**Six-rotor mapping drone**

**Who and why**
- Survey contractors who fly building sites and quarries with their own crews and pay for every repair.
- 100 aircraft a year.

**What it must do**
- Carry up to 1.4 kg. The usual load is a 0.82 kg full-frame camera with a 35 mm lens, looking straight down, nothing of the aircraft in view. Pictures up to 10° off vertical are accepted.
- Fly 10 minutes with that camera and land with 20% charge left.
- Land after the loss of one drive.
- Take a 1 m/s landing without damage.
- Keep the lens 150 mm above the ground.

**Limits**
- Span between opposite rotors: 850 mm.
- Take-off mass with the camera: 7 kg at most.
- Van bay: 1.1 x 1.1 m, 0.65 m high, propellers left on.
- Dry weather, dust, up to 40 °C.

**Must fit**
- Camera body 129 x 70 x 45 mm; 1/4-20 tripod socket 17 to 27 mm from its back.
- Payload carriers on two 10 mm rails at 60 mm centres.
- The crews' 22.2 V chargers.
- Airline rule: no single battery above 100 Wh.

**Repair**
- A crew member changes a broken arm in 30 minutes, with hand tools.

**Cost and making**
- €3,500 for parts and labour, without the camera.
- We are a small machine shop. There is no money for moulds or dies at this volume, and we have no dust extraction for cutting carbon fibre.

# The design

**Lift, and how long it lasts**

I size everything at the 7 kg limit, which is 69 N, or 11.4 N a rotor. On an 850 mm circle neighbouring rotors stand 425 mm apart. A 17-inch propeller (432 mm) would overlap its neighbour. A 15 x 5.5 inch one, drawn 388 mm across, leaves 37 mm.

I choose a bought 380 rpm/V outrunner and drive the propeller straight from its bell, with no reducer. At 0.025 N m per ampere, its 16.25 A gives 0.41 N m. I expect 6,500 rpm and 21.5 N there, to be proved on a bench. Six rotors then lift 129 N, 1.9 times the weight. Hover needs 0.41 x 11.4 / 21.5 = 0.22 N m at about 4,700 rpm, half the motor's rating. That is 108 W at each shaft, or about 900 W from the battery with drive losses.

Ten minutes at 900 W is 150 Wh, and a fifth must stay in the battery, so I need at least 188 Wh. One such battery breaks the airline rule. Two packs of 22.2 V and 4.5 Ah hold 99.9 Wh each, and 160 Wh of the pair gives 10.7 minutes. At 6.3 kg, which I expect, hover takes about 780 W, and they give 12. Each can deliver 112 A. If one plug comes loose, that covers the 91 A at full throttle, but not the 114 A while all six rotors speed up: the speed controllers' peak limit must come down from 20 A to 19 A.

**Arms that come off but don't fold**

Folding arms would pack smaller, but six hinges add play, cost and things to repair. With the propellers turned across their arms, the fixed aircraft fits a circle of about 950 mm. It goes into the bay as it is.

Carbon tube and plate would be lighter, but we can't cut carbon, and buying it cut to shape works against €3,500. I take aluminium tube and phenolic laminate, 3 mm thick in the hub. The arm is an octagonal tube, 22 mm across flats with a 1 mm wall. A round tube would need a pin to keep the rotor upright; here the flats do it. Full thrust puts 21.5 N x 325 mm = 7 N m on the tube at the outer clamp, about 19 MPa, and bends it by about 1 mm.

Each arm is held at 55 and 100 mm from the centre by split aluminium clamps between two hexagonal plates, 28 mm apart. The arms rise by 3.5°, which costs 0.2% of lift and makes two heights of clamp half. Pegs of different offset stop the halves being swapped.

Speed controllers in the hub would mean three long phase leads down each arm. I put each controller in a pod under its motor, where air passes through the cover, the motor plate and the motor. Only two supply leads and a signal lead run inside the tube.

**What hangs below**

The rails hang 80 mm under the hub. One pack lies on them at the tail, its top 23 mm below the hub, and the other hangs under them. The packs' moment about the centre is 0.68 x (106 + 43) = 101 kg mm, against 0.82 x 135 = 111 for the camera. The clips slide for the final balance.

A gimbal would hold the camera level, but 10° of tilt is allowed, so I save its motors, mass and repairs. The camera hangs from a bent 2 mm aluminium cradle on four posts. The posts rise through a window to a plate that lies on eight rubber balls. The balls are pressed, not pulled, so the camera can't drop if one tears. Each carries 1.4 / 8 = 175 g at rest, plus its share of the mount, against a 400 g rating.

For the landing I take 250 N a leg, or 71 N per kilogram on board. With the rotors still carrying the weight, a linear stop from 1 m/s then needs 14 mm of give. Concrete gives nothing, so the gear must supply it all. The skid bends by 2 mm, and the strut's bending lets the hub sink by 1.5. The foam sleeves are 20 mm thick, and I buy a soft closed-cell foam that gives 11 mm under 125 N a sleeve; spread over about 20 x 98 mm, that is 0.06 MPa. Together they give 14.5 mm, and the tees, 17 mm above the ground, don't strike it. With 6 mm of foam the gear would give less than 10 mm, and a stop within 10 mm would mean 350 N a leg and 249 MPa in the skid. The strut, 18 x 1 mm tube leaning 23°, sees about 115 MPa at its upper bolt hole. The 12 x 1 mm skid sees 125 N x 125 mm, or 178 MPa, and yields at about 240. Foam stiffens as it is pressed, and that margin has to cover it. The cheapest tube bends first, which suits an owner who pays for repairs. Milled brackets lead the load through the clamp bolts of two arms into both plates.

**Current, compass and plugs**

The battery leads carry 91 A in a pair 14 mm apart; I reckon them as long and straight. At deck height, 75 mm above the board, they would add about 45 µT, nearly as much as the Earth's field. On a mast, 225 mm above the board, it is 5 µT. The compass and satellite receiver go there. The 4 mm mast rod is 7075, because 10 N on the puck puts about 200 MPa into it.

A board under the hub gives every arm a 30 A fuse and a keyed plug, so a shorted arm drops out alone. There is another plug at each arm's root, under a hatch in the top plate. The hub's own leads loop out at two places to the board, and stay there when an arm is changed.

**Making and assembly**

At 100 a year no mould pays. Pods, tees and bushes are sintered in nylon; plates are routed, with inside corners that a 4 mm cutter can reach. Clamps, clips and brackets are milled, posts and propeller seats turned, tubes sawn and drilled in jigs. Motors, propellers, controllers and plugs are bought.

The hub is stacked upside down on its 24 bolts: top plate, upper clamp halves, arms. The arms' leads are laid while it is open. Then come the lower halves, bottom plate and leg brackets, and after them controller, legs, deck, rails, camera and packs. Propellers go on last.

To change an arm, the crew unplugs the packs, lifts off deck and flight controller, pulls the arm's two plugs, slackens four nuts and draws the arm out. A post behind the tube sets the new one's depth.

**Check against the brief**

- Span: met, 850 mm at the propellers.
- Payload 1.4 kg: met for strength. A landing puts 100 N on the mount, 121 MPa in the cradle's tab at its slot, where the 5052-H32 sheet yields at about 190. The heavier load moves the balance forward by about 11 mm, and the mount has no room to slide back; the rotors must trim it.
- Mass: my opening budget was 5.2 kg. The pieces come to about 5.9 kg, and cables add perhaps 0.4. That is inside 7 kg as an estimate; to be weighed.
- Ten minutes: 12 by calculation, or 10.7 at the full 7 kg; to be flown.
- Loss of a drive: to be tested. With the opposite rotor throttled back, four give 86 N against 69 N, with little left for steering; how the flight controller shares that out must be worked out first.
- Landing at 1 m/s: not shown. 14.5 mm of give against 14 is too close for a foam that I haven't measured. Its force over travel must be taken and the stop reckoned again, also with one leg touching first; if it falls short, the sleeves must be thicker. Then it is to be drop-tested on concrete. The skid has the least margin.
- Lens height: met, 168 mm against 150.
- Clear view: met. Reckoned from the front of the camera's body, 201 mm up, the frame reaches 103 mm to each side at the ground; the foam starts at 183 mm.
- Tilt within 10° on a survey line: to be flown.
- Van bay: met with the propellers turned across their arms, about 950 mm across and 577 mm high in a bay of 1,100 and 650.
- Camera, rails and 22.2 V: met. The cradle's slot covers sockets from 17 to 27 mm, and the rails are 10 mm thick at 60 mm centres.
- Battery rule: met, 99.9 Wh, with nothing to spare.
- Heat and dust: to be tested. The pods are open for cooling, and the motors rely on bearing shields and varnish.
- Arm change in 30 minutes: to be timed.
- Cost: not costed; parts and labour must be priced against €3,500 before release. Phenolic sheet, aluminium tube, fixed arms, no gimbal and no moulds serve it.

One hazard still needs new parts. There is no fuse in the packs' leads, because if one blew, the other would carry the whole current and could blow too, stopping all six rotors. A shorted cell is therefore fed by the other pack until a plug is pulled, and only packs within 0.1 V of each other may be joined. That is a miss: each pack's plus lead must get an ideal diode, which lets current out but not in and can carry all six drives alone. The diodes' cooling, mass and price have to be worked out. I have the speed controllers' electric braking switched off, because its current couldn't flow back into a pack through a diode.

The model that follows has no diodes yet. That holds up its release: please don't let a crew fly it before they are in, the peak limit is down to 19 A and the tests of landing and of a lost drive are passed.

design.py (build123d, millimetres) builds the pieces and their assembly, and ends with product, the parts list, where each made piece names the folder of its shop programs. Its other words: bodies: what moves as one, the first standing still; joins: how the copies of a body hold; joints: a tree, each at 0 in the pose drawn; cables: drawn only; order: each copy with the way it comes from, and how far; show: about six seconds of the product at work; carries: the load of its use; yearly: how many are made in a year; spec: the ratings, loads, sizes and flows of such a product; drives: what moves each axis; tools: tool points with their payload; balances: it walks, flies, swims or balances. Part 1 of 3:

FILE: design.py
"""Six-rotor mapping aircraft of 850 mm span."""

import functools
import math

from build123d import *


# Hub. Its pieces lie in the aircraft's own frame, with the nose along +y.
heading = -30
arm_bearings = [30 + 60 * k for k in range(6)]
top_r, bottom_r, deck_r, plate_corner = 120, 117, 82, 6
top_t, bottom_t, deck_t, sheet_t = 3, 3, 3, 2
hub_gap = 28
cell_pitch, cell_af, cell_corner = 13.5, 10, 2
top_field, deck_field = 83, 60  # cells lie within these apothems
standoff_r, standoff_d, standoff_l, standoff_tap = 75, 6, 30, 8
m3, m3_clear, m3_core, m4, m4_clear = 3, 3.4, 2.5, 4, 4.2
lead_in = 0.3
hatch_r = 39  # an opening in the top plate, under the flight controller: fingers reach the plug at each arm's root through it
switch_at, switch_d, switch_hole, switch_l = (-88, 0), 8, 8.2, 14

# Arms and their root clamps.
dihedral = 3.5
arm_af, arm_wall, arm_corner = 22, 1, 2.5
arm_start, arm_l = 48, 352
bush_l, bush_lip, bush_wall, bush_play = 6, 2.5, 1.5, 0.3  # keeps the leads off the tube's sawn edge
bush_af, bush_lead_in, bush_mouth = 21.4, 0.7, 0.8  # its lip stays inside the tube's outline, and guides the arm into its clamps
stop_d, stop_l = 6, 6  # a post behind each bush sets the arm's depth
clamp_stations, clamp_bolt_y = (55, 100), 15
clamp_w, clamp_l, clamp_corner, clamp_slit = 10, 38, 3, 1
clamp_relief = 0.4  # at each upright flat: the slanted flats centre and grip the arm, and a slack clamp lets it slide
peg_d, peg_l, thin_peg_y, thick_peg_y = 3, 2.5, 8, 4  # a half fits its plate only in its own place and the right way round

# Arm-end pod, about the motor's axis.
motor_station = 430
pod_r, pod_nose_r, pod_nose = 25, 6, 65
pod_inset, pod_wall, pod_play, tongue_play = 0.5, 2, 0.3, 0.2
pod_cheek, cheek_end, cheek_wall = 26, 68, 1.2  # the nose blends into the arm between these
pod_cover_t = 1.5
pod_bolt_r, pod_boss_d = 21.5, 6.4
pod_vent = (12, 6)
tongue_w, tongue_l, bulkhead_t = 6, 70, 2.5
lead_way_h, lead_way_corner = 14, 0.5  # the tube's bore runs on through the bulkhead at each side of the tongue, and passes an XT30 plug
tongue_screw, insert_d, insert_l, insert_boss_d = 40, 4, 5, 7
cover_slot, cover_slot_y = (18, 4), 14
esc_size = (30, 17, 3)
phase_socket, phase_plug_size, phase_nose, phase_pitch = (6, -1.2, 5.6), (12, 5, 8), (10, 3.6, 5), 3.5  # MR30 connector; its mouth on the speed controller
supply_terminals, signal_terminal = {1: (-6.3, 9.2), -1: (-6.3, 5.8)}, (7, 1.5)  # y and z of plus, minus and signal on its inner end

# Catalogue motor, from the face that it stands on.
motor_d, flange_t = 36, 6
motor_bolt_circle, motor_relief = 25, 10  # standard motor face: four M3 on a 25 mm circle
air_r, base_air_d, bell_air_d, bell_airs = 12, 8, 6, 6
stator_d, stator_bore, stator_z, stator_l, slots, end_turn, air_gap = 29, 12, 12, 20, 18, 2.5, 0.4
ring_z, ring_l, bell_t, bell_shoulder, bell_seam = 7, 29, 7, 3, 0.4
shaft_d, shaft_z, shaft_l, shaft_play, clip_d, clip_t = 4, -2.5, 64, 0.1, 7, 0.6
phase_d, lead_sleeve_d, lead_sleeve_bore = 2.3, 8.2, 7.4
adapter_d, adapter_l, pilot_hole = 18, 12, 4.03  # reamed, to centre on the motor's 4 mm shaft
prop_bolt_pitch = 12  # standard propeller seat: 4 mm pilot, two M3 at 12 mm
prop_hub_d, prop_hub_t, prop_draft, cap_t, cap_edge = 20, 4.5, 1, 2, 0.6
prop_angles = (86, 89, 80, 91, 91, 97)

# Blade of a catalogue 15 x 5.5 inch carbon propeller: radius, leading edge y and z, trailing edge y and z, thickness.
blade_rows = [
    (3, 8.5, 2.2, -8.5, 2.2, 3.8),
    (14, 8.7, 2.3, -8.7, 2, 3.8),
    (26, 9.5, 2.7, -11.5, 0, 3.7),
    (40, 11, 3, -18, -4, 3.4),
    (55, 12.5, 3.1, -23, -6.4, 3.1),
    (72, 13, 3, -24.5, -6.6, 2.9),
    (95, 13, 2.8, -22.5, -5, 2.7),
    (120, 12.5, 2.5, -19, -3.1, 2.4),
    (145, 11.5, 2.2, -15, -1.6, 2.1),
    (166, 10.3, 2, -11.5, -0.8, 1.8),
    (181, 8.8, 1.8, -9, -0.3, 1.6),
    (189.5, 5.3, 1.4, -7.6, 0, 1.4),
    (194, -0.5, 0.8, -6.6, 0.2, 1.2),
]
blade_camber, blade_edge = 0.035, 0.4

# Landing gear. Lengths run down the leg from the bottom plate.
leg_root, leg_lean, leg_l = 72, 23, 349.8
bracket_t, bracket_edge = 4, 5  # the flange lies on the clamp bolts of the two arms beside it, which lead a landing into both plates
cheek_heel, cheek_blend, cheek_t, cheek_r = -10, 7.5, 3.5, 8
leg_bolts, tang_w, tang_end, tang_play = (17, 37), 16, 48, 0.1
socket_d, socket_start, socket_end, socket_core, socket_bolt, socket_edge = 22, 10.5, 119, 12, 108, 0.5
socket_flats, socket_flats_l = 20.4, 16  # seats for the cross bolt, which draws the mouth onto the strut
strut_d, strut_start, strut_end, tube_wall, tube_play = 18, 60, 341.8, 1, 0.1
tee_d, tee_h, tee_taper, tee_barrel_d, tee_barrel_l, tee_slit = 23, 42, 10, 18, 52, 1  # sintered nylon wants stouter walls than a moulded tee
tee_bolt_z, tee_bolt_y, tee_seats, tee_boss_d, tube_hole = (18, 34), 18, (12, 9.5), 9, 3.2
tee_web, tee_web_t = (22, 34), 8  # half its foot, and its height
skid_d, skid_l, sleeve_d, sleeve_bore, sleeve_l = 12, 400, 52, 11.2, 98
skid_cap_d, skid_cap_t, skid_cap_l, skid_cap_rib = 20, 3, 12, 0.3

# Payload rails, battery and camera.
rail_d, rail_l, rail_tail, rail_pitch, rail_drop = 10, 330, -130, 60, 80
hanger_y, hanger_t, hanger_stem, hanger_foot, hanger_bolt = 74, 6, 8, (20, 11), 6.5
hanger_ring, hanger_eye, hanger_blend = 23, 14, 4
grommet_d, grommet_bore, grommet_lip = 16.5, 9.5, 2
collar_d, collar_l = 20, 5.5
rail_stops = (-125, 175)  # a cross bolt behind the upper tray and one ahead of the camera mount: neither can leave the rails
clip_l, clip_r, clip_ear, clip_low, clip_slit, clip_bolt = 28, 7, 15, 5, 1, (10, 9)
clip_bore, clip_blend = 10.1, 5.5  # reamed: a slack clip slides on its anodised rail
battery_size, battery_cells, battery_end = (140, 42, 44), 6, 10
battery_at, lower_battery_at = (-8, -106), (-24, -43)  # the pale pack lies on the rails and the blue one hangs under them
tray_size, tray_t, pad_t, sink_d, key_way = (94, 40), 3, 3, 6.72, 4
strap_x, strap_w, strap_t = -10, 25, 1.2
strap_spread = 34  # the hanging pack has a strap at each side of its middle
pack_stop_size, pack_stop_bolt, pack_play = (9, 22, 15), 6, 1  # and a block at each end
plug_d, plug_l, main_plug_d, main_plug_l, plug_wall, plug_depth, bullet_d = 8, 26, 10, 17, 1.3, 8, 6
balance_plug_size = (5.7, 19.8, 7.5)  # JST XH, seven poles
pack_terminals = {"main": {1: (12, 34), -1: (12, 24)}, "charge": {1: (-2, 38), -1: (-11, 17)}, "balance": (-13, 30)}  # y and z on a pack's taped end; 1 is plus
pack_lead_d, splice_size, splice_gap = 5, (9, 13, 16), 4  # 10 AWG; the Y harness forks under the board
camera_y, camera_plate_size, camera_window = 135, (110, 110), (44, 72)
camera_dampers = [(x, way * y) for x in (-46, 46) for y in (26, 46) for way in (1, -1)]
camera_damper = (8, 12, 2, 18, 14)  # neck, lip, lip's height, ball, gap
damper_window = (90, 30)  # a straight key reaches the clips' bolts through it
post_l = 40  # the cradle hangs on four posts from a plate that lies on the dampers: they are pressed, and it cannot drop
camera_posts = [(x, y) for x in (-14, 14) for y in (-26, 26)]
cradle_size, cradle_r, cradle_tab, cradle_drop, cradle_relief, cradle_corner, cradle_window = (66, 90), 2, 50, 45, 3, 8, (36, 56)
tripod_z, tripod_d, tripod_hole, tripod_travel = 27, 6.35, 6.6, 10  # 1/4-20 UNC tripod thread, in a slot for sockets 17 to 27 from the camera's back
camera_pad_size, camera_pad_y = (50, 12), 37  # two pads behind the camera stop it turning on its screw
camera_body, camera_back, lens_d, lens_l = (70, 129, 45), 5, 62, 33

# Mast and satellite puck.
foot_d, foot_t, foot_neck, foot_h, foot_bore, foot_bolt_r = 26, 5, 11, 28, 18, 9.5
rod_d, rod_l, rod_hole = 4, 137, 4.1
mast_cap_d, mast_cap_t, mast_cap_neck, mast_cap_h, mast_cap_bore = 30, 2, 8, 12, 8
puck_d, puck_base_t, puck_h, puck_wall, puck_crown = 55, 2, 9, 1.4, 34
puck_screw_r, puck_screw_angles = 22, (90, 210, 330)

board_size, board_cut, board_t, board_bolt_pitch, board_hole, spacer_l = 90, 18, 1.6, 45, 3.2, 6  # standard 45 mm board mount
arm_socket_x, arm_socket_pitch = 41, 14.5
pin_pitch, pin_d, pin_hole, arm_socket_size, arm_nose, arm_plug_l = 5, 1.6, 1.8, (5.2, 10.2, 4), (3.8, 8.8, 6), 13.5  # XT30 connector; plus is the pin toward +y
root_socket_l, root_r, root_drop = 7, 24.5, 3  # the XT30 pair at an arm's root: where it parts, and how far it lies under or over the arm's axis
gates, root_gates = (0, 240), (1, 1, 0, 0, 0, 1)  # bearings at which the arms' supply leaves the hub, and the one that each arm takes
signal_plug_size, signal_pitch, signal_ways = (4.2, 4.6, 5.7), 5.6, (3, 4, 5, 0, 1, 2)  # JST GH, three poles; each arm's way on the flight controller
plug_grip = 0.04
main_pad_y, main_pad_pitch, main_pad_d, main_pad_hole, main_lead_d = -34, 14, 11, 4.8, 6.5  # 8 AWG; plus is the pad toward +x
guard_room, guard_wall, guard_bore = 2.8, 1.2, 6.9  # the cover over the board's soldered side
comb_t, comb_w, comb_ear, comb_slit, comb_recess, comb_bolt_z = 10, 14, (8, 4), (36, 1.5), 1.5, 5.5
avionics_plug, camera_plug = (-12, -21.5), (0, 33)
controller_size, controller_plate_size, controller_window, port_t = (38, 55, 15.5), (56, 84), (16, 30), 3
controller_dampers = [(x, y) for x in (-21, 21) for y in (-35, 35)]
controller_damper = (6, 9, 1.5, 11, 6)
receiver_at, receiver_size = (70, 0), (20, 36, 9)
radio_at, radio_size, aerial_at, aerial_d, aerial_l = (76, 10), (28, 36, 10), (-8, -8), 12, 132
buzzer_at, lamp_at = (31, 54), (9, 45)

# Heights above the floor, and the frames that follow from the sizes.
slope = math.tan(math.radians(dihedral))
belly = sleeve_d / 2 + leg_l * math.cos(math.radians(leg_lean))
floor_z = belly + bottom_t
roof_z = floor_z + hub_gap
top_z = roof_z + top_t
deck_z = top_z + standoff_l + deck_t
rod_z = deck_z + foot_h - foot_bore
puck_z = rod_z + rod_l - mast_cap_bore + mast_cap_h
board_z = belly - spacer_l - board_t
controller_z = top_z + controller_damper[4] + top_t
rail_z = belly - rail_drop
pack_lift = clip_r + tray_t + pad_t  # from the rails' axes, as is the next
damper_lift = clip_r + sheet_t + camera_damper[4]
cradle_z = rail_z + damper_lift - post_l
clamp_rise = slope * (clamp_stations[1] - clamp_stations[0]) / 2
clamp_thin, clamp_thick = hub_gap / 2 - clamp_rise, hub_gap / 2 + clamp_rise
tube_end = arm_start + arm_l - motor_station
lead_way_y = (tongue_w + arm_af - 2 * arm_wall) / 4
pack_stop_x = battery_size[0] / 2 + pack_play + pack_stop_size[0] / 2  # from the pack's middle
bush_bore = arm_af - 2 * arm_wall - bush_play - 2 * bush_wall
stop_r = (arm_start - bush_lip + slope * (bush_bore / 2 + bush_mouth)) * math.cos(math.radians(dihedral)) - stop_d / 2
bell_z = ring_z + ring_l
prop_z = bell_z + bell_t + adapter_l

CRAFT = Rot(0, 0, heading)
RAYS = [CRAFT * Rot(0, 0, a) for a in arm_bearings]
ARMS = [ray * Pos(0, 0, floor_z + clamp_thin - slope * clamp_stations[0]) * Rot(0, -dihedral, 0) for ray in RAYS]
PODS = [arm * Pos(motor_station, 0, 0) for arm in ARMS]
MOTORS = [pod * Pos(0, 0, arm_af / 2 + sheet_t) for pod in PODS]
ROTORS = [motor * Rot(0, 0, a) for motor, a in zip(MOTORS, prop_angles)]
SIDES = [CRAFT * Rot(0, 0, a) for a in (0, 180)]
BRACKETS = [side * Pos(leg_root, 0, belly) for side in SIDES]
LEGS = [bracket * Rot(0, -leg_lean, 0) for bracket in BRACKETS]
TEES = [leg * Pos(0, 0, -leg_l) for leg in LEGS]
HANGERS = [CRAFT * Pos(x * rail_pitch / 2, y * hanger_y, rail_z) for x in (1, -1) for y in (1, -1)]
TRAYS = [CRAFT * Pos(0, battery_at[1], rail_z), CRAFT * Pos(0, lower_battery_at[1], rail_z) * Rot(180, 0, 0)]
PACKS = [TRAYS[0] * Pos(battery_at[0], 0, pack_lift), TRAYS[1] * Pos(lower_battery_at[0], 0, pack_lift) * Rot(0, 0, 180)]  # the lower one has its leads on the left
STRAPS = [TRAYS[0] * Pos(strap_x, 0, clip_r), *(TRAYS[1] * Pos(lower_battery_at[0] + x * strap_spread, 0, clip_r) for x in (1, -1))]
RAIL_STOPS = [CRAFT * Pos(0, y, rail_z) * Rot(0, 0, a) * Pos(rail_pitch / 2, 0, 0) for a in (0, 180) for y in rail_stops]
MOUNT = CRAFT * Pos(0, camera_y, rail_z)
CLIPS = [place * Rot(0, 0, a) * Pos(rail_pitch / 2, 0, 0) for place in (*TRAYS, MOUNT) for a in (0, 180)]
CRADLE = CRAFT * Pos(0, camera_y, cradle_z) * Rot(0, 0, 90)  # the frame's long side lies across the track
COMB = CRAFT * Pos(0, main_pad_y, board_z) * Rot(0, 180, 0)
PUCK = CRAFT * Pos(0, 0, puck_z)
RADIO = RAYS[0] * Pos(*radio_at, belly)
FLIP, ALONG_X, ALONG_Y = Rot(180, 0, 0), Rot(0, 90, 0), Rot(-90, 0, 0)
ON_FLOOR = (Align.CENTER, Align.CENTER, Align.MIN)
HANGING = (Align.CENTER, Align.CENTER, Align.MAX)


def turned(point, angle):
    c, s = math.cos(math.radians(angle)), math.sin(math.radians(angle))
    return (point[0] * c - point[1] * s, point[0] * s + point[1] * c)


def circle_of(r, count, start=0):
    return [turned((r, 0), start + 360 / count * k) for k in range(count)]


# Hole patterns.
clamp_holes = [turned((r, y * clamp_bolt_y), a) for a in arm_bearings for r in clamp_stations for y in (-1, 1)]
standoff_holes = circle_of(standoff_r, 6, arm_bearings[0])
lower_pegs = [turned(p, a) for a in arm_bearings for p in zip(clamp_stations, (thin_peg_y, thick_peg_y))]
upper_pegs = [turned(p, a) for a in arm_bearings for p in zip(clamp_stations, (thick_peg_y, thin_peg_y))]
stop_holes = circle_of(stop_r, 6, arm_bearings[0])
leg_holes = [turned((r, -y * clamp_bolt_y), y * arm_bearings[0]) for y in (1, -1) for r in clamp_stations[::y]]
bracket_bolts = [(x - leg_root, y) for x, y in leg_holes]
bracket_holes = [turned(p, a) for a in (0, 180) for p in leg_holes]
plain_clamp_holes = [p for p in clamp_holes if all(math.dist(p, q) > 1 for q in bracket_holes)]
hanger_holes = [(x * rail_pitch / 2 + u * hanger_bolt, y * hanger_y) for x in (1, -1) for y in (1, -1) for u in (1, -1)]
board_holes = [(x * board_bolt_pitch / 2, y * board_bolt_pitch / 2) for x in (1, -1) for y in (1, -1)]
arm_sockets = [(x * arm_socket_x, y * arm_socket_pitch) for x, y in ((-1, 0), (-1, -1), (1, 1), (1, 0), (1, -1), (-1, 1))]  # arm by arm
arm_pins = [{pole: (x, y + pole * pin_pitch / 2) for pole in (1, -1)} for x, y in arm_sockets]  # pole 1 is plus, on the board as on the leads
main_pads = {pole: (pole * main_pad_pitch / 2, main_pad_y) for pole in (1, -1)}
foot_holes = circle_of(foot_bolt_r, 3, -90)
pod_holes = [*circle_of(pod_bolt_r, 4, 45), (-pod_nose, 0)]
arm_holes = [motor_station - arm_start - x for x in (pod_nose, tongue_screw)]
motor_holes = circle_of(motor_bolt_circle / 2, 4, 45)
base_air_holes = circle_of(air_r, 4)
bell_air_holes = circle_of(air_r, bell_airs)
prop_holes = circle_of(prop_bolt_pitch / 2, 2)
clip_holes = [(x * (rail_pitch / 2 + clip_bolt[0]), y * clip_bolt[1]) for x in (1, -1) for y in (1, -1)]
pack_stops = [(lower_battery_at[0] + x * pack_stop_x, 0) for x in (1, -1)]
pack_stop_holes = [(x, y + v * pack_stop_bolt) for x, y in pack_stops for v in (1, -1)]
signal_ports = [(n - 2.5) * signal_pitch for n in signal_ways]
puck_holes = [turned((puck_screw_r, 0), a) for a in puck_screw_angles]


def cell(i, j):
    return (cell_pitch * (i + j / 2), cell_pitch * j * math.sqrt(3) / 2)


def apothem_at(point):
    return max(turned(point, a)[0] for a in range(0, 360, 60))


def over_board(point):
    """Whether a cell there would open above the distribution board."""
    x, y, reach = abs(point[0]), abs(point[1]), cell_af / math.sqrt(3)
    return max(x, y) < board_size / 2 + reach and x + y < board_size - board_cut + reach * math.sqrt(2)


def honeycomb(field, *solid):
    """Cells within the field's apothem that keep clear of each (points, distance)."""
    cells = [cell(i, j) for j in range(-8, 9) for i in range(-8, 9)]
    return [c for c in cells if apothem_at(c) <= field + 1 and all(math.dist(c, p) > room for points, room in solid for p in points)]


clamp_seats = [turned((r, y), a) for a in arm_bearings for r in clamp_stations for y in (-7, 0, 7)]
top_cells = honeycomb(top_field, (standoff_holes + clamp_seats, 9.5), (clamp_holes + controller_dampers, 11.5), ([switch_at], 14))
top_cells = [c for c in top_cells if apothem_at(c) > hatch_r + cell_af / 2]
bracket_seats = [(x * leg_root, 0) for x in (1, -1)]
bottom_cells = honeycomb(top_field, (clamp_seats + hanger_holes, 9.5), (clamp_holes, 11.5), (bracket_seats, 44))
bottom_cells = [c for c in bottom_cells if not over_board(c)]  # the plate is closed above the board
deck_cells = honeycomb(deck_field, (standoff_holes, 9), ([(0, 0)], 15))


def spun(profile):
    """A turned body from its (radius, z) outline."""
    with BuildPart() as part:
        with BuildSketch(Plane.XZ):
            Polygon(*profile, align=None)
        revolve(axis=Axis.Z)
    return part.part


def drilled(d, depth):
    """What a 118 degree drill takes out, from z = 0 down."""
    return spun([(0, 0), (0, -depth - 0.3 * d), (d / 2, -depth), (d / 2, 0)])


def teardrop(r, nose_r, nose, centre=(0, 0), angle=0):
    """Two circles and their tangents; the small one lies toward -x."""
    s = (r - nose_r) / nose
    c = math.sqrt(1 - s * s)
    with BuildSketch() as sketch:
        with BuildLine():
            ThreePointArc((-r * s, -r * c), (r, 0), (-r * s, r * c))
            Line((-r * s, r * c), (-nose - nose_r * s, nose_r * c))
            ThreePointArc((-nose - nose_r * s, nose_r * c), (-nose - nose_r, 0), (-nose - nose_r * s, -nose_r * c))
            Line((-nose - nose_r * s, -nose_r * c), (-r * s, -r * c))
        make_face()
    return Pos(*centre) * Rot(0, 0, angle) * sketch.sketch


def rounded_polygon(apothem, sides, corner, rotation):
    with BuildSketch() as sketch:
        RegularPolygon(apothem, sides, major_radius=False, rotation=rotation)
        fillet(sketch.vertices(), corner)
    return sketch.sketch


def hexagon(r):
    return rounded_polygon(r * math.sqrt(3) / 2, 6, plate_corner, 30)


def cell_shape():
    return rounded_polygon(cell_af / 2, 6, cell_corner, 30)


def octagon(af, corner=arm_corner):
    return rounded_polygon(af / 2, 8, corner, 22.5)


def sheet(outline, t, holes, windows=()):
    """A flat piece: holes as (diameter, points), windows as (shape, points)."""
    with BuildPart() as part:
        with BuildSketch():
            add(outline)
            for d, points in holes:
                with Locations(*points):
                    Circle(d / 2, mode=Mode.SUBTRACT)
            for shape, points in windows:
                with Locations(*points):
                    add(shape, mode=Mode.SUBTRACT)
        extrude(amount=t)
    return part.part


def tube(d, wall, length, cross_holes=()):
    """Round tube along z, with holes along x."""
    with BuildPart() as part:
        with BuildSketch():
            Circle(d / 2)
            Circle(d / 2 - wall, mode=Mode.SUBTRACT)
        extrude(amount=length)
        for z in cross_holes:
            with Locations((0, 0, z)):
                Cylinder(tube_hole / 2, d + 2, rotation=(0, 90, 0), mode=Mode.SUBTRACT)
    return part.part


# ---- Hub


def make_top_plate():
    holes = [(m3_clear, clamp_holes + upper_pegs + standoff_holes), (controller_damper[0], controller_dampers), (switch_hole, [switch_at])]
    return sheet(hexagon(top_r), top_t, holes, [(cell_shape(), top_cells), (hexagon(hatch_r), [(0, 0)])])


def make_bottom_plate():
    holes = [(m3_clear, clamp_holes + lower_pegs + stop_holes + hanger_holes + board_holes)]
    return sheet(hexagon(bottom_r), bottom_t, holes, [(cell_shape(), bottom_cells)])


def make_deck():
    return sheet(hexagon(deck_r), deck_t, [(m3_clear, standoff_holes + foot_holes)], [(cell_shape(), deck_cells)])


def post(length):
    with BuildPart() as part:
        Cylinder(standoff_d / 2, length, align=ON_FLOOR)
        chamfer(part.edges().filter_by(GeomType.CIRCLE), lead_in)
        with Locations(Pos(0, 0, length), FLIP):
            add(drilled(m3, standoff_tap), mode=Mode.SUBTRACT)
            add(drilled(m3_core, standoff_tap + 2), mode=Mode.SUBTRACT)
    return part.part


def make_standoff():
    return post(standoff_l)


def clamp_channel(inset=0):
    """The arm's octagon, with its two upright flats set back."""
    half = arm_af / 2 - inset
    flat = half * math.tan(math.pi / 8)
    upper = [(half + clamp_relief, flat - clamp_relief), (flat, half), (-flat, half), (-half - clamp_relief, flat - clamp_relief)]
    with BuildSketch() as sketch:
        Polygon(*upper, *[(-x, -y) for x, y in upper], align=None)
        fillet(sketch.vertices(), arm_corner - inset)
    return sketch.sketch


def clamp_half(axis_z, peg_y):
    """Half of a root clamp; the arm's axis passes axis_z above the face that lies on the plate."""
    with BuildPart() as part:
        with BuildSketch():
            RectangleRounded(clamp_w, clamp_l, clamp_corner)
            with Locations((0, clamp_bolt_y), (0, -clamp_bolt_y)):
                Circle(m3_clear / 2, mode=Mode.SUBTRACT)
        extrude(amount=axis_z - clamp_slit / 2)
        with BuildSketch(Plane((0, 0, axis_z), x_dir=(0, 1, 0), z_dir=(1, 0, slope))):
            add(clamp_channel())
        extrude(amount=clamp_w, both=True, mode=Mode.SUBTRACT)
        with Locations((0, peg_y)):
            Cylinder(peg_d / 2, peg_l, align=HANGING)
        chamfer(part.edges().group_by(Axis.Z)[0], lead_in)
    return part.part


def make_thin_clamp():
    return clamp_half(clamp_thin, thin_peg_y)


def make_thick_clamp():
    return clamp_half(clamp_thick, thick_peg_y)


def make_controller_plate():
    window = RectangleRounded(*controller_window, 4)
    return sheet(RectangleRounded(*controller_plate_size, 7), top_t, [(controller_damper[0], controller_dampers)], [(window, [(0, 0)])])


def board_outline(inset=0):
    with BuildSketch() as sketch:
        Rectangle(board_size - 2 * inset, board_size - 2 * inset)
        chamfer(sketch.vertices(), board_cut - inset * (2 - math.sqrt(2)))
    return sketch.sketch


def make_distribution_board():
    pins = [p for pair in arm_pins for p in pair.values()]
    return sheet(board_outline(), board_t, [(board_hole, board_holes), (pin_hole, pins), (main_pad_hole, list(main_pads.values()))])


def make_board_cover():
    """Shuts in the board's soldered side. Its rim stands on the board at z = 0, and four collars round the spacers bear on the bottom plate."""
    with BuildPart() as part:
        extrude(board_outline(), amount=guard_room + guard_wall)
        with Locations(*board_holes):
            Cylinder(guard_bore / 2 + guard_wall, spacer_l, align=ON_FLOOR)
        extrude(board_outline(guard_wall), amount=guard_room, mode=Mode.SUBTRACT)
        with Locations(*board_holes):
            Cylinder(guard_bore / 2, spacer_l, align=ON_FLOOR, mode=Mode.SUBTRACT)
    return part.part


def make_lead_comb():
    """Covers the battery's pads; a cross bolt draws it shut on the two leads, so that no pull reaches their solder. z = 0 lies on the board."""
    ear_w, ear_t = comb_ear
    ears = [(x, y - main_pad_y) for x, y in board_holes if y < 0]
    leads = [(x, 0) for x, y in main_pads.values()]
    with BuildPart() as part:
        with BuildSketch():
            RectangleRounded(board_bolt_pitch + ear_w, comb_w, 3)
            SlotOverall(*comb_slit, mode=Mode.SUBTRACT)
        extrude(amount=comb_t)
        with BuildSketch():
            for x, y in ears:
                SlotCenterPoint((x, y / 2), (x, y), ear_w)
        extrude(amount=ear_t)
        with Locations(*ears):
            Hole(m3_clear / 2)
        with Locations(*leads):
            Cylinder(main_lead_d / 2, comb_t, align=ON_FLOOR, mode=Mode.SUBTRACT)
            Cylinder(main_pad_d / 2, comb_recess, align=ON_FLOOR, mode=Mode.SUBTRACT)
        with Locations((0, 0, comb_bolt_z)):
            Cylinder(m3_clear / 2, comb_w + 2, rotation=(90, 0, 0), mode=Mode.SUBTRACT)
    return part.part


# ---- Mast


def make_mast_foot():
    r, neck, bore, c = foot_d / 2, foot_neck / 2, rod_hole / 2, lead_in
    with BuildPart() as part:
        add(spun([(0, 0), (r - c, 0), (r, c), (r, foot_t - c), (r - c, foot_t), (neck + 1, foot_t), (neck, foot_t + 1), (neck, foot_h - 1), (neck - 1, foot_h),
                  (bore + c, foot_h), (bore, foot_h - c), (bore, foot_h - foot_bore), (0, foot_h - foot_bore)]))
        with Locations(*foot_holes):
            Hole(m3 / 2)
    return part.part


def make_mast_rod():
    with BuildPart() as part:
        Cylinder(rod_d / 2, rod_l, align=ON_FLOOR)
    return part.part


def make_mast_cap():
    """Its wide face lies on z = 0; in the aircraft it is turned over."""
    r, neck, bore, c, h = mast_cap_d / 2, mast_cap_neck / 2, rod_hole / 2, lead_in, mast_cap_h
    return spun([(0, 0), (r - c, 0), (r, c), (r, mast_cap_t - c), (r - c, mast_cap_t), (neck + 1, mast_cap_t), (neck, mast_cap_t + 1), (neck, h - c), (neck - c, h),
                 (bore + c, h), (bore, h - c), (bore, h - mast_cap_bore), (0, h - mast_cap_bore)])


def make_puck_base():
    with BuildPart() as part:
        Cylinder(puck_d / 2, puck_base_t, align=ON_FLOOR)
        chamfer(part.edges().sort_by(Axis.Z)[0], 0.8)
        with BuildSketch(Plane.XY.offset(puck_base_t)):  # the lip that centres the cover
            Circle(puck_d / 2 - puck_wall - 0.2)
            Circle(puck_d / 2 - puck_wall - 1.2, mode=Mode.SUBTRACT)
            with Locations(*puck_holes, (0, -puck_screw_r - 3)):
                Circle(5, mode=Mode.SUBTRACT)
        extrude(amount=1)
        with Locations(*puck_holes):
            Hole(1.25)
    return part.part


def dome(r, h, crown):
    with BuildPart() as part:
        with BuildSketch(Plane.XZ):
            with BuildLine():
                Polyline((crown, h), (0, h), (0, 0), (r, 0), (r, 2))
                Spline((r, 2), (crown, h), tangents=((0, 1), (-1, 0)))
            make_face()
        revolve(axis=Axis.Z)
    return part.part


def make_puck_cover():
    with BuildPart() as part:
        add(dome(puck_d / 2, puck_h, puck_crown / 2))
        add(dome(puck_d / 2 - puck_wall, puck_h - puck_wall, puck_crown / 2), mode=Mode.SUBTRACT)
        with Locations(*puck_holes):
            Cylinder(2.5, puck_h - 2.2, align=ON_FLOOR)
            Cylinder(0.85, 5.5, align=ON_FLOOR, mode=Mode.SUBTRACT)
        with BuildSketch(Plane.XZ.offset(puck_d / 2 - 4)):  # the lead's notch
            SlotOverall(7.2, 3.4, rotation=90)
        extrude(amount=6, mode=Mode.SUBTRACT)
    return part.part


# ---- Arm and pod


def make_arm_tube():
    with BuildPart() as part:
        with BuildSketch(Plane.YZ):
            add(octagon(arm_af))
            add(octagon(arm_af - 2 * arm_wall, arm_corner - arm_wall), mode=Mode.SUBTRACT)
        extrude(amount=arm_l)
        with Locations(*[(x, 0) for x in arm_holes]):
            Cylinder(m3_clear / 2, arm_af + 2, mode=Mode.SUBTRACT)
    return part.part


def make_arm_bush():
    """x = 0 is the tube's end."""
    plug = arm_af - 2 * arm_wall - bush_play
    with BuildPart() as part:
        extrude(Plane.YZ * octagon(bush_af), amount=bush_lip, dir=(-1, 0, 0))
        extrude(Plane.YZ * octagon(plug, arm_corner - arm_wall), amount=bush_l, dir=(1, 0, 0))
        chamfer(part.faces().sort_by(Axis.X)[-1].edges(), lead_in)
        chamfer(part.faces().sort_by(Axis.X)[0].edges(), bush_lead_in)
        extrude(Plane.YZ * octagon(bush_bore, arm_corner - arm_wall), amount=bush_l, both=True, mode=Mode.SUBTRACT)
        fillet(part.faces().sort_by(Axis.X)[0].inner_wires()[0].edges(), bush_mouth)
    return part.part


def pod_outline(inset=0):
    return teardrop(pod_r - inset, pod_nose_r - inset, pod_nose)


def nose_section(x, half, edge):
    """The pod's section at x: as high as the arm, its four edges cut back by edge."""
    with BuildSketch(Plane.YZ.offset(x)) as sketch:
        Rectangle(2 * half, arm_af)
        chamfer(sketch.vertices(), edge)
    return sketch.sketch


def make_pod_housing():
    bore, taper = arm_af - 2 * arm_wall, math.asin((pod_r - pod_nose_r) / pod_nose)
    cheek_half = (pod_r - pod_inset - pod_cheek * math.sin(taper)) / math.cos(taper)
    with BuildPart() as part:
        with BuildSketch():
            add(pod_outline(pod_inset))
            with Locations((-pod_cheek, 0)):
                Rectangle(pod_nose, 2 * pod_r, align=(Align.MAX, Align.CENTER), mode=Mode.SUBTRACT)
        extrude(amount=arm_af / 2, both=True)
        loft([nose_section(-pod_cheek, cheek_half, 0.3), nose_section(-cheek_end, arm_af / 2 + pod_play + cheek_wall, 5.4)], ruled=True)
        with BuildSketch():  # room for the speed controller, less the bolts' bosses
            add(pod_outline(pod_inset + pod_wall))
            with Locations((tube_end + bulkhead_t, 0)):
                Rectangle(pod_nose, 2 * pod_r, align=(Align.MAX, Align.CENTER), mode=Mode.SUBTRACT)
            with PolarLocations(pod_bolt_r + 3, 4, 45):
                SlotCenterToCenter(6, pod_boss_d, mode=Mode.SUBTRACT)
        extrude(amount=arm_af, both=True, mode=Mode.SUBTRACT)
        with BuildSketch(Plane.YZ.offset(tube_end)):  # the arm's socket
            add(octagon(arm_af + 2 * pod_play))
            Rectangle(11.6, arm_af + 2)
        extrude(amount=-cheek_end, mode=Mode.SUBTRACT)
        with BuildSketch(Plane.YZ.offset(tube_end)):  # the tongue keeps the screws from crushing the tube
            Rectangle(tongue_w, bore - tongue_play)
        extrude(amount=-tongue_l - tube_end)
        chamfer(part.faces().sort_by(Axis.X)[0].edges(), 0.8)
        with Locations((-tongue_screw, 0, (tongue_play - bore) / 2)):
            Cylinder(insert_boss_d / 2, insert_l, align=ON_FLOOR)
        with BuildSketch(Plane.YZ.offset(tube_end)) as ways:  # for the leads, with their plugs on
            RegularPolygon(bore / 2, 8, major_radius=False, rotation=22.5)
            Rectangle(arm_af, lead_way_h, mode=Mode.INTERSECT)
            Rectangle(tongue_w, arm_af, mode=Mode.SUBTRACT)
            fillet(ways.vertices(), lead_way_corner)
        extrude(amount=bulkhead_t + 1, mode=Mode.SUBTRACT)
        with BuildSketch(Plane.XZ):
            with Locations((-(pod_nose + tongue_screw) / 2, 0)):
                RectangleRounded(14, 12, 4)
        extrude(amount=tongue_w / 2 + 0.5, both=True, mode=Mode.SUBTRACT)
        for a in (0, 90, -90):
            with BuildSketch(Plane(turned((pod_r - 7, 0), a), x_dir=turned((0, 1), a), z_dir=turned((1, 0), a))):
                SlotOverall(*pod_vent)
            extrude(amount=8, mode=Mode.SUBTRACT)
        with Locations(*pod_holes):
            Cylinder(tube_hole / 2, arm_af + 2, mode=Mode.SUBTRACT)
        with Locations((-tongue_screw, 0, -bore / 2)):
            Cylinder(insert_d / 2, insert_l + 2, align=ON_FLOOR, mode=Mode.SUBTRACT)
    return part.part


def make_motor_plate():
    """The leads' hole opens into the shaft's relief: the motor goes on and comes off with its sleeve and its plug, which passes this keyhole end on."""
    with BuildSketch() as keyhole:
        Circle(motor_relief / 2)
        SlotCenterPoint((air_r / 2, 0), (air_r, 0), base_air_d)
    return sheet(pod_outline(), sheet_t, [(m3_clear, pod_holes + motor_holes), (base_air_d, base_air_holes[1:])], [(keyhole.sketch, [(0, 0)])])


def make_pod_cover():
    vents = [(SlotOverall(*cover_slot), [(0, cover_slot_y), (0, -cover_slot_y)]), (SlotOverall(*cover_slot, rotation=90), [(-pod_r + 4, 0)])]
    return sheet(pod_outline(), pod_cover_t, [(m3_clear, [*pod_holes, (-tongue_screw, 0)])], vents)


# ---- Propeller seat


def prop_seat(d, h, edge):
    r, bore, c = d / 2, pilot_hole / 2, lead_in
    with BuildPart() as part:
        add(spun([(bore, 0), (r, 0), (r, h - edge), (r - edge, h), (bore + c, h), (bore, h - c)]))
        with Locations(*prop_holes):
            Cylinder(tube_hole / 2, 3 * h, mode=Mode.SUBTRACT)
    return part.part


def make_prop_adapter():
    return prop_seat(adapter_d, adapter_l, lead_in)


def make_prop_cap():
    return prop_seat(prop_hub_d, cap_t, cap_edge)


# ---- Landing gear

leg_bolt_places = [turned((0, -s), leg_lean) for s in leg_bolts]  # x, z in the bracket


def bracket_flange():
    with BuildSketch() as sketch:
        Polygon(*bracket_bolts[::-1], align=None)
        offset(amount=bracket_edge)
    return sketch.sketch


def cheek_outline():
    """The cheek's side view, x across and z up, on a strip of the flange."""
    inner, outer = bracket_bolts[0][0] - bracket_edge, bracket_bolts[1][0] + bracket_edge
    centre, corners = leg_bolt_places[1], [(cheek_heel, -bracket_t), (outer, -bracket_t)]
    touches = []
    for corner, way in zip(corners, (1, -1)):
        toward = math.atan2(corner[1] - centre[1], corner[0] - centre[0]) + way * math.acos(cheek_r / math.dist(corner, centre))
        touches.append((centre[0] + cheek_r * math.cos(toward), centre[1] + cheek_r * math.sin(toward)))
    with BuildSketch() as sketch:
        with BuildLine():
            Polyline(touches[0], corners[0], (inner, -bracket_t), (inner, 0), (outer, 0), corners[1], touches[1])
            ThreePointArc(touches[0], (centre[0], centre[1] - cheek_r), touches[1])
        make_face()
        fillet(sketch.vertices().sort_by_distance((*corners[0], 0))[0], cheek_blend)
    return sketch.sketch


def make_leg_bracket():
    fork = tang_w + tang_play
    with BuildPart() as part:
        with BuildSketch(Plane.XZ):
            add(cheek_outline())
            with Locations(*leg_bolt_places):
                Circle(m4_clear / 2, mode=Mode.SUBTRACT)
        extrude(amount=fork / 2 + cheek_t, both=True)
        Box(2 * leg_root, fork, tang_end, align=HANGING, mode=Mode.SUBTRACT)
        extrude(bracket_flange(), amount=bracket_t, dir=(0, 0, -1))
        with Locations(*bracket_bolts):
            Hole(m3_clear / 2, bracket_t + 1)
    return part.part


def make_leg_socket():
    """z = 0 is the leg's root."""
    r, bore, core, c = socket_d / 2, (strut_d + tube_play) / 2, socket_core / 2, socket_edge
    with BuildPart() as part:
        add(spun([(core, -socket_start), (core, -strut_start), (bore, -strut_start), (bore, c - socket_end), (bore + c, -socket_end), (r - c, -socket_end), (r, c - socket_end), (r, -socket_start)]))
        with Locations(*[(0, y * (tang_w + socket_d) / 2, 0) for y in (1, -1)]):
            Box(socket_d + 2, socket_d, tang_end, align=HANGING, mode=Mode.SUBTRACT)
        with Locations(*[(x * (socket_flats + socket_d) / 2, 0, -socket_end) for x in (1, -1)]):
            Box(socket_d, socket_d, socket_flats_l, align=ON_FLOOR, mode=Mode.SUBTRACT)
        with Locations(*[(0, 0, -s) for s in leg_bolts]):
            Cylinder(m4_clear / 2, socket_d + 2, rotation=(90, 0, 0), mode=Mode.SUBTRACT)
        with Locations((0, 0, -socket_bolt)):
            Cylinder(tube_hole / 2, socket_d + 2, rotation=(0, 90, 0), mode=Mode.SUBTRACT)
    return part.part


strut_holes = (strut_end - socket_bolt, *(strut_end - leg_l + z for z in tee_bolt_z))
skid_holes = (skid_l / 2 - tee_bolt_y, skid_l / 2 + tee_bolt_y)
tee_bolts, skid_bolts = [(tee_seats[0], 0, z) for z in tee_bolt_z], [(tee_seats[1], y * tee_bolt_y, 0) for y in (1, -1)]


def make_strut():
    return tube(strut_d, tube_wall, strut_end - strut_start, strut_holes)


def make_skid():
    return tube(skid_d, tube_wall, skid_l, skid_holes)


def make_tee_half():
    """The skid runs along y through the origin; this half lies toward +x."""
    foot, high = tee_web
    with BuildPart() as part:
        Cylinder(tee_barrel_d / 2, tee_barrel_l, rotation=(90, 0, 0))
        chamfer(part.edges().filter_by(GeomType.CIRCLE), 1)
        add(Rot(0, 0, 180) * spun([(0, 0), (tee_barrel_d / 2 - 0.5, 0), (tee_d / 2, tee_taper), (tee_d / 2, tee_h - 1), (tee_d / 2 - 1, tee_h), (0, tee_h)]))
        with BuildSketch(Plane.YZ):  # the web takes a landing on one end of the skid
            Polygon((-foot, 0), (foot, 0), (foot, tee_barrel_d / 2 - 2), (strut_d / 2, high), (-strut_d / 2, high), (-foot, tee_barrel_d / 2 - 2), align=None)
        extrude(amount=tee_web_t / 2, both=True)
        with Locations(*[Pos(*p) * ALONG_X for p in tee_bolts + skid_bolts]):
            Cylinder(tee_boss_d / 2, tee_seats[1] / 2, align=HANGING)
        Cylinder(skid_d / 2, tee_barrel_l + 2, rotation=(90, 0, 0), mode=Mode.SUBTRACT)
        with Locations((0, 0, leg_l - strut_end)):
            Cylinder(strut_d / 2, tee_h, align=ON_FLOOR, mode=Mode.SUBTRACT)
        split(bisect_by=Plane.YZ.offset(tee_slit / 2))
        with Locations(*[Pos(*p) * ALONG_X for p in tee_bolts + skid_bolts]):
            Cylinder(m3_clear / 2, tee_d, mode=Mode.SUBTRACT)
    return part.part


def make_skid_sleeve():
    """Soft closed-cell foam: 125 N on a sleeve presses it in by 11 mm, which a landing at 1 m/s needs."""
    return ring(sleeve_d, sleeve_bore, sleeve_l)


# ---- Rails, tray and camera mount


def hanger_outline():
    with BuildSketch() as sketch:
        Circle(hanger_ring / 2)
        Rectangle(hanger_stem, rail_drop, align=(Align.CENTER, Align.MIN))
        with Locations((0, rail_drop)):
            Rectangle(*hanger_foot, align=(Align.CENTER, Align.MAX))
        fillet([v for v in sketch.vertices() if abs(abs(v.X) - hanger_stem / 2) < 0.01], hanger_blend)
    return sketch.sketch


def make_hanger():
    with BuildPart() as part:
        with BuildSketch(Plane.XZ):
            add(hanger_outline())
            Circle(hanger_eye / 2, mode=Mode.SUBTRACT)
        extrude(amount=hanger_t / 2, both=True)
        with Locations((hanger_bolt, 0, rail_drop), (-hanger_bolt, 0, rail_drop)):
            add(drilled(m3, standoff_tap), mode=Mode.SUBTRACT)
            add(drilled(m3_core, standoff_tap + 1.5), mode=Mode.SUBTRACT)
    return part.part


rail_holes = [y - rail_tail for y in rail_stops]


def make_rail():
    """Its ends are chamfered: they pass through the grommets, and stay open to the hand."""
    with BuildPart() as part:
        add(tube(rail_d, tube_wall, rail_l, rail_holes))
        chamfer(part.faces().filter_by(Plane.XY).edges(), lead_in)
    return part.part


def clip_outline():
    with BuildSketch() as sketch:
        Circle(clip_r)
        Polygon((-clip_r, 0), (0, -clip_low), (clip_ear, -clip_low), (clip_ear, clip_r), (-clip_r, clip_r), align=None)
        fillet(sketch.vertices().sort_by_distance((clip_low, -clip_low, 0))[0], clip_blend)
    return sketch.sketch


def make_rail_clip():
    """A slit collar of aluminium, which keeps its grip: the two bolts that hold a plate on it also draw it shut."""
    with BuildPart() as part:
        with BuildSketch(Plane.XZ):
            add(clip_outline())
            Circle(clip_bore / 2, mode=Mode.SUBTRACT)
        extrude(amount=clip_l / 2, both=True)
        chamfer([e for e in part.edges().filter_by(GeomType.CIRCLE) if e.is_closed], lead_in)
        Box(2 * clip_ear, 2 * clip_l, clip_slit, align=(Align.MIN, Align.CENTER, Align.CENTER), mode=Mode.SUBTRACT)
        with Locations((clip_bolt[0], clip_bolt[1]), (clip_bolt[0], -clip_bolt[1])):
            Cylinder(m3_clear / 2, 3 * clip_r, mode=Mode.SUBTRACT)
    return part.part


tray_windows, lower_tray_windows = [(x, 0) for x in (-14, 14)], [(x, 0) for x in (-70, -14, 14)]


def tray_plate(outline, windows, *holes):
    with BuildPart() as part:
        with BuildSketch():
            add(outline)
            with Locations(*windows):
                RectangleRounded(16, 20, 4, mode=Mode.SUBTRACT)
            with Locations(*clip_holes, *holes):
                Circle(m3_clear / 2, mode=Mode.SUBTRACT)
        extrude(amount=tray_t)
        with Locations(*[(x, y, tray_t) for x, y in clip_holes]):
            CounterSinkHole(m3_clear / 2, sink_d / 2, counter_sink_angle=90)
    return part.part


def make_battery_tray():
    return tray_plate(RectangleRounded(*tray_size, 4), tray_windows)


def make_battery_pad():
    return sheet(RectangleRounded(*tray_size, 4), pad_t, [(key_way, clip_holes)])


def lower_bed():
    """What lies on the hanging pack, from end to end."""
    with BuildSketch() as sketch:
        with Locations((lower_battery_at[0], 0)):
            RectangleRounded(battery_size[0], tray_size[1], 4)
    return sketch.sketch


def make_lower_tray():
    """Backs the hanging pack over its whole length; a tongue at each end takes a stop."""
    with BuildSketch() as outline:
        add(lower_bed())
        with Locations((lower_battery_at[0], 0)):
            RectangleRounded(2 * pack_stop_x + pack_stop_size[0], pack_stop_size[1], 2)
        fillet([v for v in outline.vertices() if abs(abs(v.Y) - pack_stop_size[1] / 2) < 0.01 and abs(v.X - lower_battery_at[0]) < pack_stop_x], 2)
    return tray_plate(outline.sketch, lower_tray_windows, *pack_stop_holes)


def make_lower_pad():
    return sheet(lower_bed(), pad_t, [(key_way, clip_holes)])


def make_pack_stop():
    """z = 0 lies on the tray; the chamfer leads the pack in."""
    with BuildPart() as part:
        with BuildSketch():
            RectangleRounded(*pack_stop_size[:2], 2)
            with Locations((0, pack_stop_bolt), (0, -pack_stop_bolt)):
                Circle(m3_clear / 2, mode=Mode.SUBTRACT)
        extrude(amount=pack_stop_size[2])
        chamfer(part.faces().sort_by(Axis.Z)[-1].outer_wire().edges(), 1)
    return part.part


def make_camera_plate():
    holes = [(m3_clear, clip_holes), (camera_damper[0], camera_dampers)]
    return sheet(RectangleRounded(*camera_plate_size, 9), sheet_t, holes, [(RectangleRounded(*camera_window, 8), [(0, 0)])])


def make_damper_plate():
    holes = [(m3_clear, camera_posts), (camera_damper[0], camera_dampers)]
    return sheet(RectangleRounded(*camera_plate_size, 9), sheet_t, holes, [(RectangleRounded(*damper_window, 5), [(0, 0)])])


def make_camera_post():
    return post(post_l)


cradle_face = camera_body[0] / 2  # the face that the camera's foot bears on


def cradle_top():
    """The cradle's flat top, notched where the tab is bent down."""
    with BuildSketch() as sketch:
        RectangleRounded(*cradle_size, cradle_corner)
        with Locations((cradle_face - cradle_r - cradle_relief, 0)):
            Rectangle(cradle_size[0], cradle_tab + 2 * cradle_relief, align=(Align.MIN, Align.CENTER), mode=Mode.SUBTRACT)
        Rectangle(cradle_face - cradle_r, cradle_tab, align=(Align.MIN, Align.CENTER))
        RectangleRounded(*cradle_window, 8, mode=Mode.SUBTRACT)
        with Locations(*[turned(p, 90) for p in camera_posts]):
            Circle(m3_clear / 2, mode=Mode.SUBTRACT)
    return sketch.sketch


def make_camera_cradle():
    """z = 0 is its upper face."""
    bend = (cradle_face - cradle_r, -sheet_t - cradle_r)
    with BuildPart() as part:
        extrude(cradle_top(), amount=sheet_t, dir=(0, 0, -1))
        with BuildSketch(Plane.XZ):
            with Locations(bend):
                Circle(cradle_r + sheet_t)
                Circle(cradle_r, mode=Mode.SUBTRACT)
                Rectangle(cradle_tab, cradle_tab, align=Align.MIN, mode=Mode.INTERSECT)
        extrude(amount=cradle_tab / 2, both=True)
        with BuildSketch(Plane.YZ.offset(cradle_face)) as tab:
            with Locations((0, bend[1])):
                Rectangle(cradle_tab, cradle_drop + bend[1], align=(Align.CENTER, Align.MAX))
            fillet(tab.vertices().group_by(Axis.Y)[0], cradle_corner)
            with Locations((0, -tripod_z)):
                SlotCenterToCenter(tripod_travel, tripod_hole, rotation=90, mode=Mode.SUBTRACT)
        extrude(amount=sheet_t)
    return part.part


def make_camera_pad():
    return sheet(RectangleRounded(*camera_pad_size, 2), camera_back - sheet_t, [])


# ---- Bought parts


def make_button_screw(d, length):
    """ISO 7380."""
    head, h, key = {3: (5.7, 1.65, 2), 4: (7.6, 2.2, 2.5)}[d]
    with BuildPart() as part:
        with BuildSketch(Plane.XZ):
            with BuildLine():
                Polyline((0.65 * key, h), (0, h), (0, -length), (0.38 * d, -length), (d / 2, 0.12 * d - length), (d / 2, 0), (head / 2, 0), (head / 2, 0.15 * h))
                RadiusArc((head / 2, 0.15 * h), (0.65 * key, h), -head / 2)
            make_face()
        revolve(axis=Axis.Z)
        with BuildSketch(Plane.XY.offset(h)):
            RegularPolygon(key / 2, 6, major_radius=False)
        extrude(amount=-0.6 * h, mode=Mode.SUBTRACT)
    return part.part


def make_cap_screw(length):
    """ISO 4762, M3."""
    with BuildPart() as part:
        add(spun([(0, -length), (1.15, -length), (m3 / 2, 0.36 - length), (m3 / 2, 0), (2.75, 0), (2.75, 2.7), (2.5, 3), (0, 3)]))
        with BuildSketch(Plane.XY.offset(3)):
            RegularPolygon(1.25, 6, major_radius=False)
        extrude(amount=-1.65, mode=Mode.SUBTRACT)
    return part.part


def make_sunk_screw(length):
    """ISO 10642, M3."""
    with BuildPart() as part:
        add(spun([(0, -length), (1.2, -length), (m3 / 2, 0.3 - length), (m3 / 2, (m3 - sink_d) / 2), (sink_d / 2, 0), (0, 0)]))
        with BuildSketch():
            RegularPolygon(1, 6, major_radius=False)
        extrude(amount=-1.3, mode=Mode.SUBTRACT)
    return part.part


def make_locknut(d):
    """ISO 10511."""
    af, body, h = {3: (5.5, 2.4, 4), 4: (7, 3.2, 5)}[d]
    with BuildPart() as part:
        with BuildSketch():
            RegularPolygon(af / 2, 6, major_radius=False)
        extrude(amount=body)
        with Locations((0, 0, body)):
            Cone(0.47 * af, 0.4 * af, h - body, align=ON_FLOOR)
        Cylinder(d / 2, 3 * h, mode=Mode.SUBTRACT)
    return part.part


def make_puck_screw():
    with BuildPart() as part:
        add(spun([(0, -6.5), (0.2, -6.5), (1.1, -4.74), (1.1, 0), (2.1, 0), (2.1, 1), (1.4, 1.8), (0, 1.8)]))
        with Locations(Pos(0, 0, 1.8), Pos(0, 0, 1.8) * Rot(0, 0, 90)):
            Box(2.2, 0.5, 1.6, mode=Mode.SUBTRACT)
    return part.part


def make_tripod_screw():
    with BuildPart() as part:
        add(spun([(0, -6.5), (2.6, -6.5), (tripod_d / 2, -6), (tripod_d / 2, 0), (7, 0), (7, 2.5), (6, 3.5), (0, 3.5)]))
        with BuildSketch(Plane.XY.offset(3.5)):
            RegularPolygon(2, 6, major_radius=False)
        extrude(amount=-2.5, mode=Mode.SUBTRACT)
    return part.part


def ring(d, bore, h):
    return tube(d, (d - bore) / 2, h)


def make_collar():
    # Thin-line clamp collar; its screw is left out
    with BuildPart() as part:
        add(ring(collar_d, rail_d, collar_l))
        Box(collar_d, 1, collar_l, align=(Align.MIN, Align.CENTER, Align.MIN), mode=Mode.SUBTRACT)
    return part.part


def make_spacer():
    with BuildPart() as part:
        with BuildSketch():
            RegularPolygon(2.75, 6, major_radius=False)
            Circle(m3 / 2, mode=Mode.SUBTRACT)
        extrude(amount=spacer_l)
    return part.part


def make_insert():
    return spun([(m3 / 2, 0), (m3 / 2, -insert_l), (insert_d / 2, -insert_l), (insert_d / 2, 0)])

def sectors(r0, r1, count, share):
    with BuildSketch() as sketch:
        with PolarLocations(0, count):
            Polygon((0, 0), turned((2 * r1, 0), -180 / count * share), turned((2 * r1, 0), 180 / count * share), align=None)
        Circle(r0, mode=Mode.SUBTRACT)
        Circle(r1, mode=Mode.INTERSECT)
    return sketch.sketch


def make_motor_base():
    """The motor's foot, with the tube that holds its bearings; z = 0 is the motor's face."""
    r, stem, bore, top, c = motor_d / 2, stator_bore / 2, (shaft_d + shaft_play) / 2, bell_z - shaft_play, lead_in
    with BuildPart() as part:
        add(spun([(bore, 0), (r - 1, 0), (r, 1), (r, flange_t - c), (r - c, flange_t), (stem, flange_t), (stem, top), (bore, top)]))
        with Locations(*motor_holes):
            Hole(m3 / 2)
        with Locations(*base_air_holes):
            Hole(base_air_d / 2)
    return part.part


def make_stator():
    """Laminations, with a coil on each tooth; z = 0 is the stack's lower face."""
    yoke, shoe = stator_bore / 2 + 1.8, stator_d / 2 - 0.9
    with BuildPart() as part:
        with BuildSketch():
            Circle(yoke)
            Circle(stator_bore / 2, mode=Mode.SUBTRACT)
            add(sectors(shoe - 0.1, stator_d / 2, slots, 0.7))
        extrude(amount=stator_l)
        with BuildSketch(Plane.XY.offset(-end_turn)):
            add(sectors(yoke - 0.2, shoe, slots, 0.86))
        extrude(amount=stator_l + 2 * end_turn)
    return part.part


def make_bell():
    """All of the motor that turns: vented cap, magnet ring, shaft and its clip; z = 0 is the motor's face."""
    r, magnets, shaft, top, end, clip, c = motor_d / 2, stator_d / 2 + air_gap, shaft_d / 2, bell_z + bell_t, shaft_z + shaft_l, -shaft_play, lead_in
    with BuildPart() as part:
        add(spun([(0, shaft_z), (shaft, shaft_z), (shaft, clip - clip_t), (clip_d / 2, clip - clip_t), (clip_d / 2, clip), (shaft, clip), (shaft, bell_z),
                  (magnets, bell_z), (magnets, stator_z - 1), (r - 1, stator_z - 1), (r - 1, ring_z), (r, ring_z), (r, bell_z - bell_seam), (r - bell_seam, bell_z), (r, bell_z + bell_seam),
                  (r, top), (shaft, top), (shaft, end - c), (shaft - c, end), (0, end)]))
        fillet(part.edges().filter_by_position(Axis.Z, top, top).sort_by(SortBy.LENGTH)[-1], bell_shoulder)
        with Locations(*[(x, y, top) for x, y in bell_air_holes]):
            Cylinder(bell_air_d / 2, bell_t + 1, align=HANGING, mode=Mode.SUBTRACT)
        with Locations(*[(x, y, top) for x, y in prop_holes]):
            Cylinder(m3 / 2, bell_t + 1, align=HANGING, mode=Mode.SUBTRACT)
    return part.part


def blade_point(row, u, side, hand):
    """A point at u of the chord from the leading edge, on the upper (1) or lower (-1) face, or on the camber line (0)."""
    x, y0, z0, y1, z1, t = row
    arch = min(blade_camber * (y0 - y1), x / 60) * 4 * u * (1 - u)
    half = blade_edge + (t / 2 - blade_edge) * 2.6 * math.sqrt(u) * (1 - u)
    return (x, hand * (y0 + (y1 - y0) * u), z0 + (z1 - z0) * u + arch + side * half)


chord_steps = (0, 0.04, 0.15, 0.33, 0.55, 0.78, 1)


def blade_section(row, hand):
    upper, lower = ([Vector(blade_point(row, u, side, hand)) for u in chord_steps] for side in (1, -1))
    nose, tail = ((upper[k] + lower[k]) / 2 + Vector(0, way * hand * blade_edge * 0.6, 0) for k, way in ((0, 1), (-1, -1)))
    steps = [math.sqrt(u) for u in chord_steps]
    return Face(Wire([Edge.make_spline(upper, parameters=steps), Edge.make_three_point_arc(upper[-1], tail, lower[-1]),
                      Edge.make_spline(lower, parameters=steps), Edge.make_three_point_arc(lower[0], nose, upper[0])]))


@functools.cache
def propeller(hand):
    r, waist = prop_hub_d / 2, prop_hub_t / 2
    face_r = r - waist * math.tan(math.radians(prop_draft))
    with BuildPart() as blade:
        loft([blade_section(row, hand) for row in blade_rows])
    with BuildPart() as part:
        add(Rot(0, 0, 90) * spun([(0, 0), (face_r, 0), (r, waist), (face_r, prop_hub_t), (0, prop_hub_t)]))
        with PolarLocations(0, 2):
            add(blade.part)
        Cylinder(pilot_hole / 2, 3 * prop_hub_t, mode=Mode.SUBTRACT)
        with Locations(*prop_holes):
            Cylinder(tube_hole / 2, 3 * prop_hub_t, mode=Mode.SUBTRACT)
    return part.part


def make_propeller_ccw():
    return propeller(1)


def make_propeller_cw():
    return propeller(-1)


def keyed(size, grip=0):
    """A connector's body on z = 0; the two corners toward -y are cut, so that it mates one way only."""
    w, l, h = size[0] + grip, size[1] + grip, size[2]
    with BuildPart() as part:
        with BuildSketch() as sketch:
            Rectangle(w, l)
            chamfer(sketch.vertices().group_by(Axis.Y)[0], min(w, l) / 4)
        extrude(amount=h)
    return part.part


def make_speed_controller():
    length, width, h = esc_size
    x, y, z = phase_socket
    with BuildPart() as part:
        Box(length, width, h, align=ON_FLOOR)
        with Locations((x, y, z)):  # keyed socket for the phases
            Box(length / 2 - x, phase_plug_size[0], 2 * (z - h), align=(Align.MIN, Align.CENTER, Align.CENTER))
        with Locations(PHASE_MOUTH):
            add(keyed(phase_nose), mode=Mode.SUBTRACT)
        with Locations((-length / 2, supply_terminals[1][0], h)):  # terminals for the supply
            Box(3, 4.4, 8, align=(Align.MIN, Align.CENTER, Align.MIN))
        with Locations((0, -width / 2 - 2.1, h + 2)):  # capacitor
            Cylinder(3.15, 11, rotation=(0, 90, 0))
    return part.part


def make_phase_plug():
    """z = 0 is the socket's mouth."""
    with BuildPart() as part:
        add(keyed(phase_nose, plug_grip))
        Box(*phase_plug_size, align=HANGING)
    return part.part


def make_arm_socket():
    """z = 0 lies on the board."""
    with BuildPart() as part:
        add(keyed(arm_socket_size))
        with Locations((0, 0, arm_socket_size[2])):
            add(keyed(arm_nose, plug_grip))
        with GridLocations(0, pin_pitch, 1, 2):
            Cylinder(pin_d / 2, board_t + 0.5, align=HANGING)
    return part.part


def make_arm_plug():
    """z = 0 is its mouth."""
    with BuildPart() as part:
        add(keyed((*arm_socket_size[:2], arm_plug_l)))
        add(keyed(arm_nose), mode=Mode.SUBTRACT)
    return part.part


def make_root_socket():
    """z = 0 meets the plug's mouth."""
    with BuildPart() as part:
        add(keyed(arm_nose, plug_grip))
        with Locations((0, 0, -root_socket_l)):
            add(keyed((*arm_socket_size[:2], root_socket_l)))
    return part.part


def make_signal_plug():
    """z = 0 is its tip."""
    return keyed(signal_plug_size, plug_grip)


def make_damper(neck, lip, lip_h, ball, gap, plate_t):
    """A hollow rubber ball between two plates; z = 0 is the lower plate's upper face."""
    with BuildPart() as part:
        with BuildSketch(Plane.XZ):
            with BuildLine():
                Polyline((lip / 2, 0), (neck / 2, 0), (neck / 2, -plate_t), (lip / 2, -plate_t), (neck / 2, -plate_t - lip_h), (neck / 4, -plate_t - lip_h), (neck / 4, 0))
                ThreePointArc((neck / 4, 0), (ball / 2 - neck / 3, gap / 2), (neck / 4, gap))
                Polyline((neck / 4, gap), (neck / 4, gap + plate_t + lip_h), (neck / 2, gap + plate_t + lip_h), (lip / 2, gap + plate_t), (neck / 2, gap + plate_t), (neck / 2, gap), (lip / 2, gap))
                ThreePointArc((lip / 2, gap), (ball / 2, gap / 2), (lip / 2, 0))
            make_face()
        revolve(axis=Axis.Z)
    return part.part


def make_grommet():
    half = hanger_t / 2
    side = [(grommet_bore / 2, half + grommet_lip), (grommet_d / 2 - 1, half + grommet_lip), (grommet_d / 2, half), (hanger_eye / 2, half)]
    return spun([*[(r, -z) for r, z in side], *side[::-1]])


def make_skid_cap():
    r, stem = skid_cap_d / 2, skid_d / 2 - tube_wall
    ribs = [p for z in (-9, -6, -3) for p in ((stem - 0.5, z - 2), (stem + skid_cap_rib, z), (stem - 0.5, z))]
    return spun([(0, -skid_cap_l), (stem - 1, -skid_cap_l), *ribs, (stem - 0.5, 0), (r, 0), (r, 1), (r - 2, skid_cap_t), (0, skid_cap_t)])


def unit(size, sockets=(), corner=2):
    """A small electronic unit on z = 0; each socket is (centre, size)."""
    with BuildPart() as part:
        Box(*size, align=ON_FLOOR)
        fillet(part.edges().filter_by(Axis.Z), corner)
        chamfer(part.faces().sort_by(Axis.Z)[-1].edges(), 0.6)
        for centre, box in sockets:
            with Locations(centre):
                Box(*box)
    return part.part


def make_flight_controller():
    w, l, h = controller_size
    sockets = [((x * w / 2, 0, h / 2), (port_t, 44, 6)) for x in (1, -1)] + [((0, y * l / 2, h / 2), (28, port_t, 6)) for y in (1, -1)] + [((0, 22, h), (26, 6, 2))]
    with BuildPart() as part:
        add(unit(controller_size, sockets, 4))
        with Locations(*SIGNAL_SEATS):
            add(keyed(signal_plug_size), mode=Mode.SUBTRACT)
    return part.part


def make_receiver():
    return unit(receiver_size, [((-receiver_size[0] / 2, 0, receiver_size[2] / 2), (2, 20, 6))])


def make_telemetry_radio():
    """z = 0 is its taped face; the aerial stands on the opposite one."""
    h, r = radio_size[2], aerial_d / 2
    with BuildPart() as part:
        add(unit(radio_size))
        with Locations((aerial_at[0], -aerial_at[1], h)):
            add(spun([(0, 0), (4, 0), (4, 8), (r, 10), (r, aerial_l - 3), (r - 1, aerial_l - 1), (r - 3, aerial_l), (0, aerial_l)]))
    return part.part


def make_buzzer():
    return spun([(0, 0), (8, 0), (8, 8), (7, 9), (1, 9), (1, 7), (0, 7)])


def make_safety_switch():
    r = switch_d / 2
    return spun([(0, -switch_l), (r - 0.5, -switch_l), (r, 0.5 - switch_l), (r, 0), (r + 2, 0), (r + 2, 1.5), (2.2, 1.5), (2.2, 4), (0, 4)])
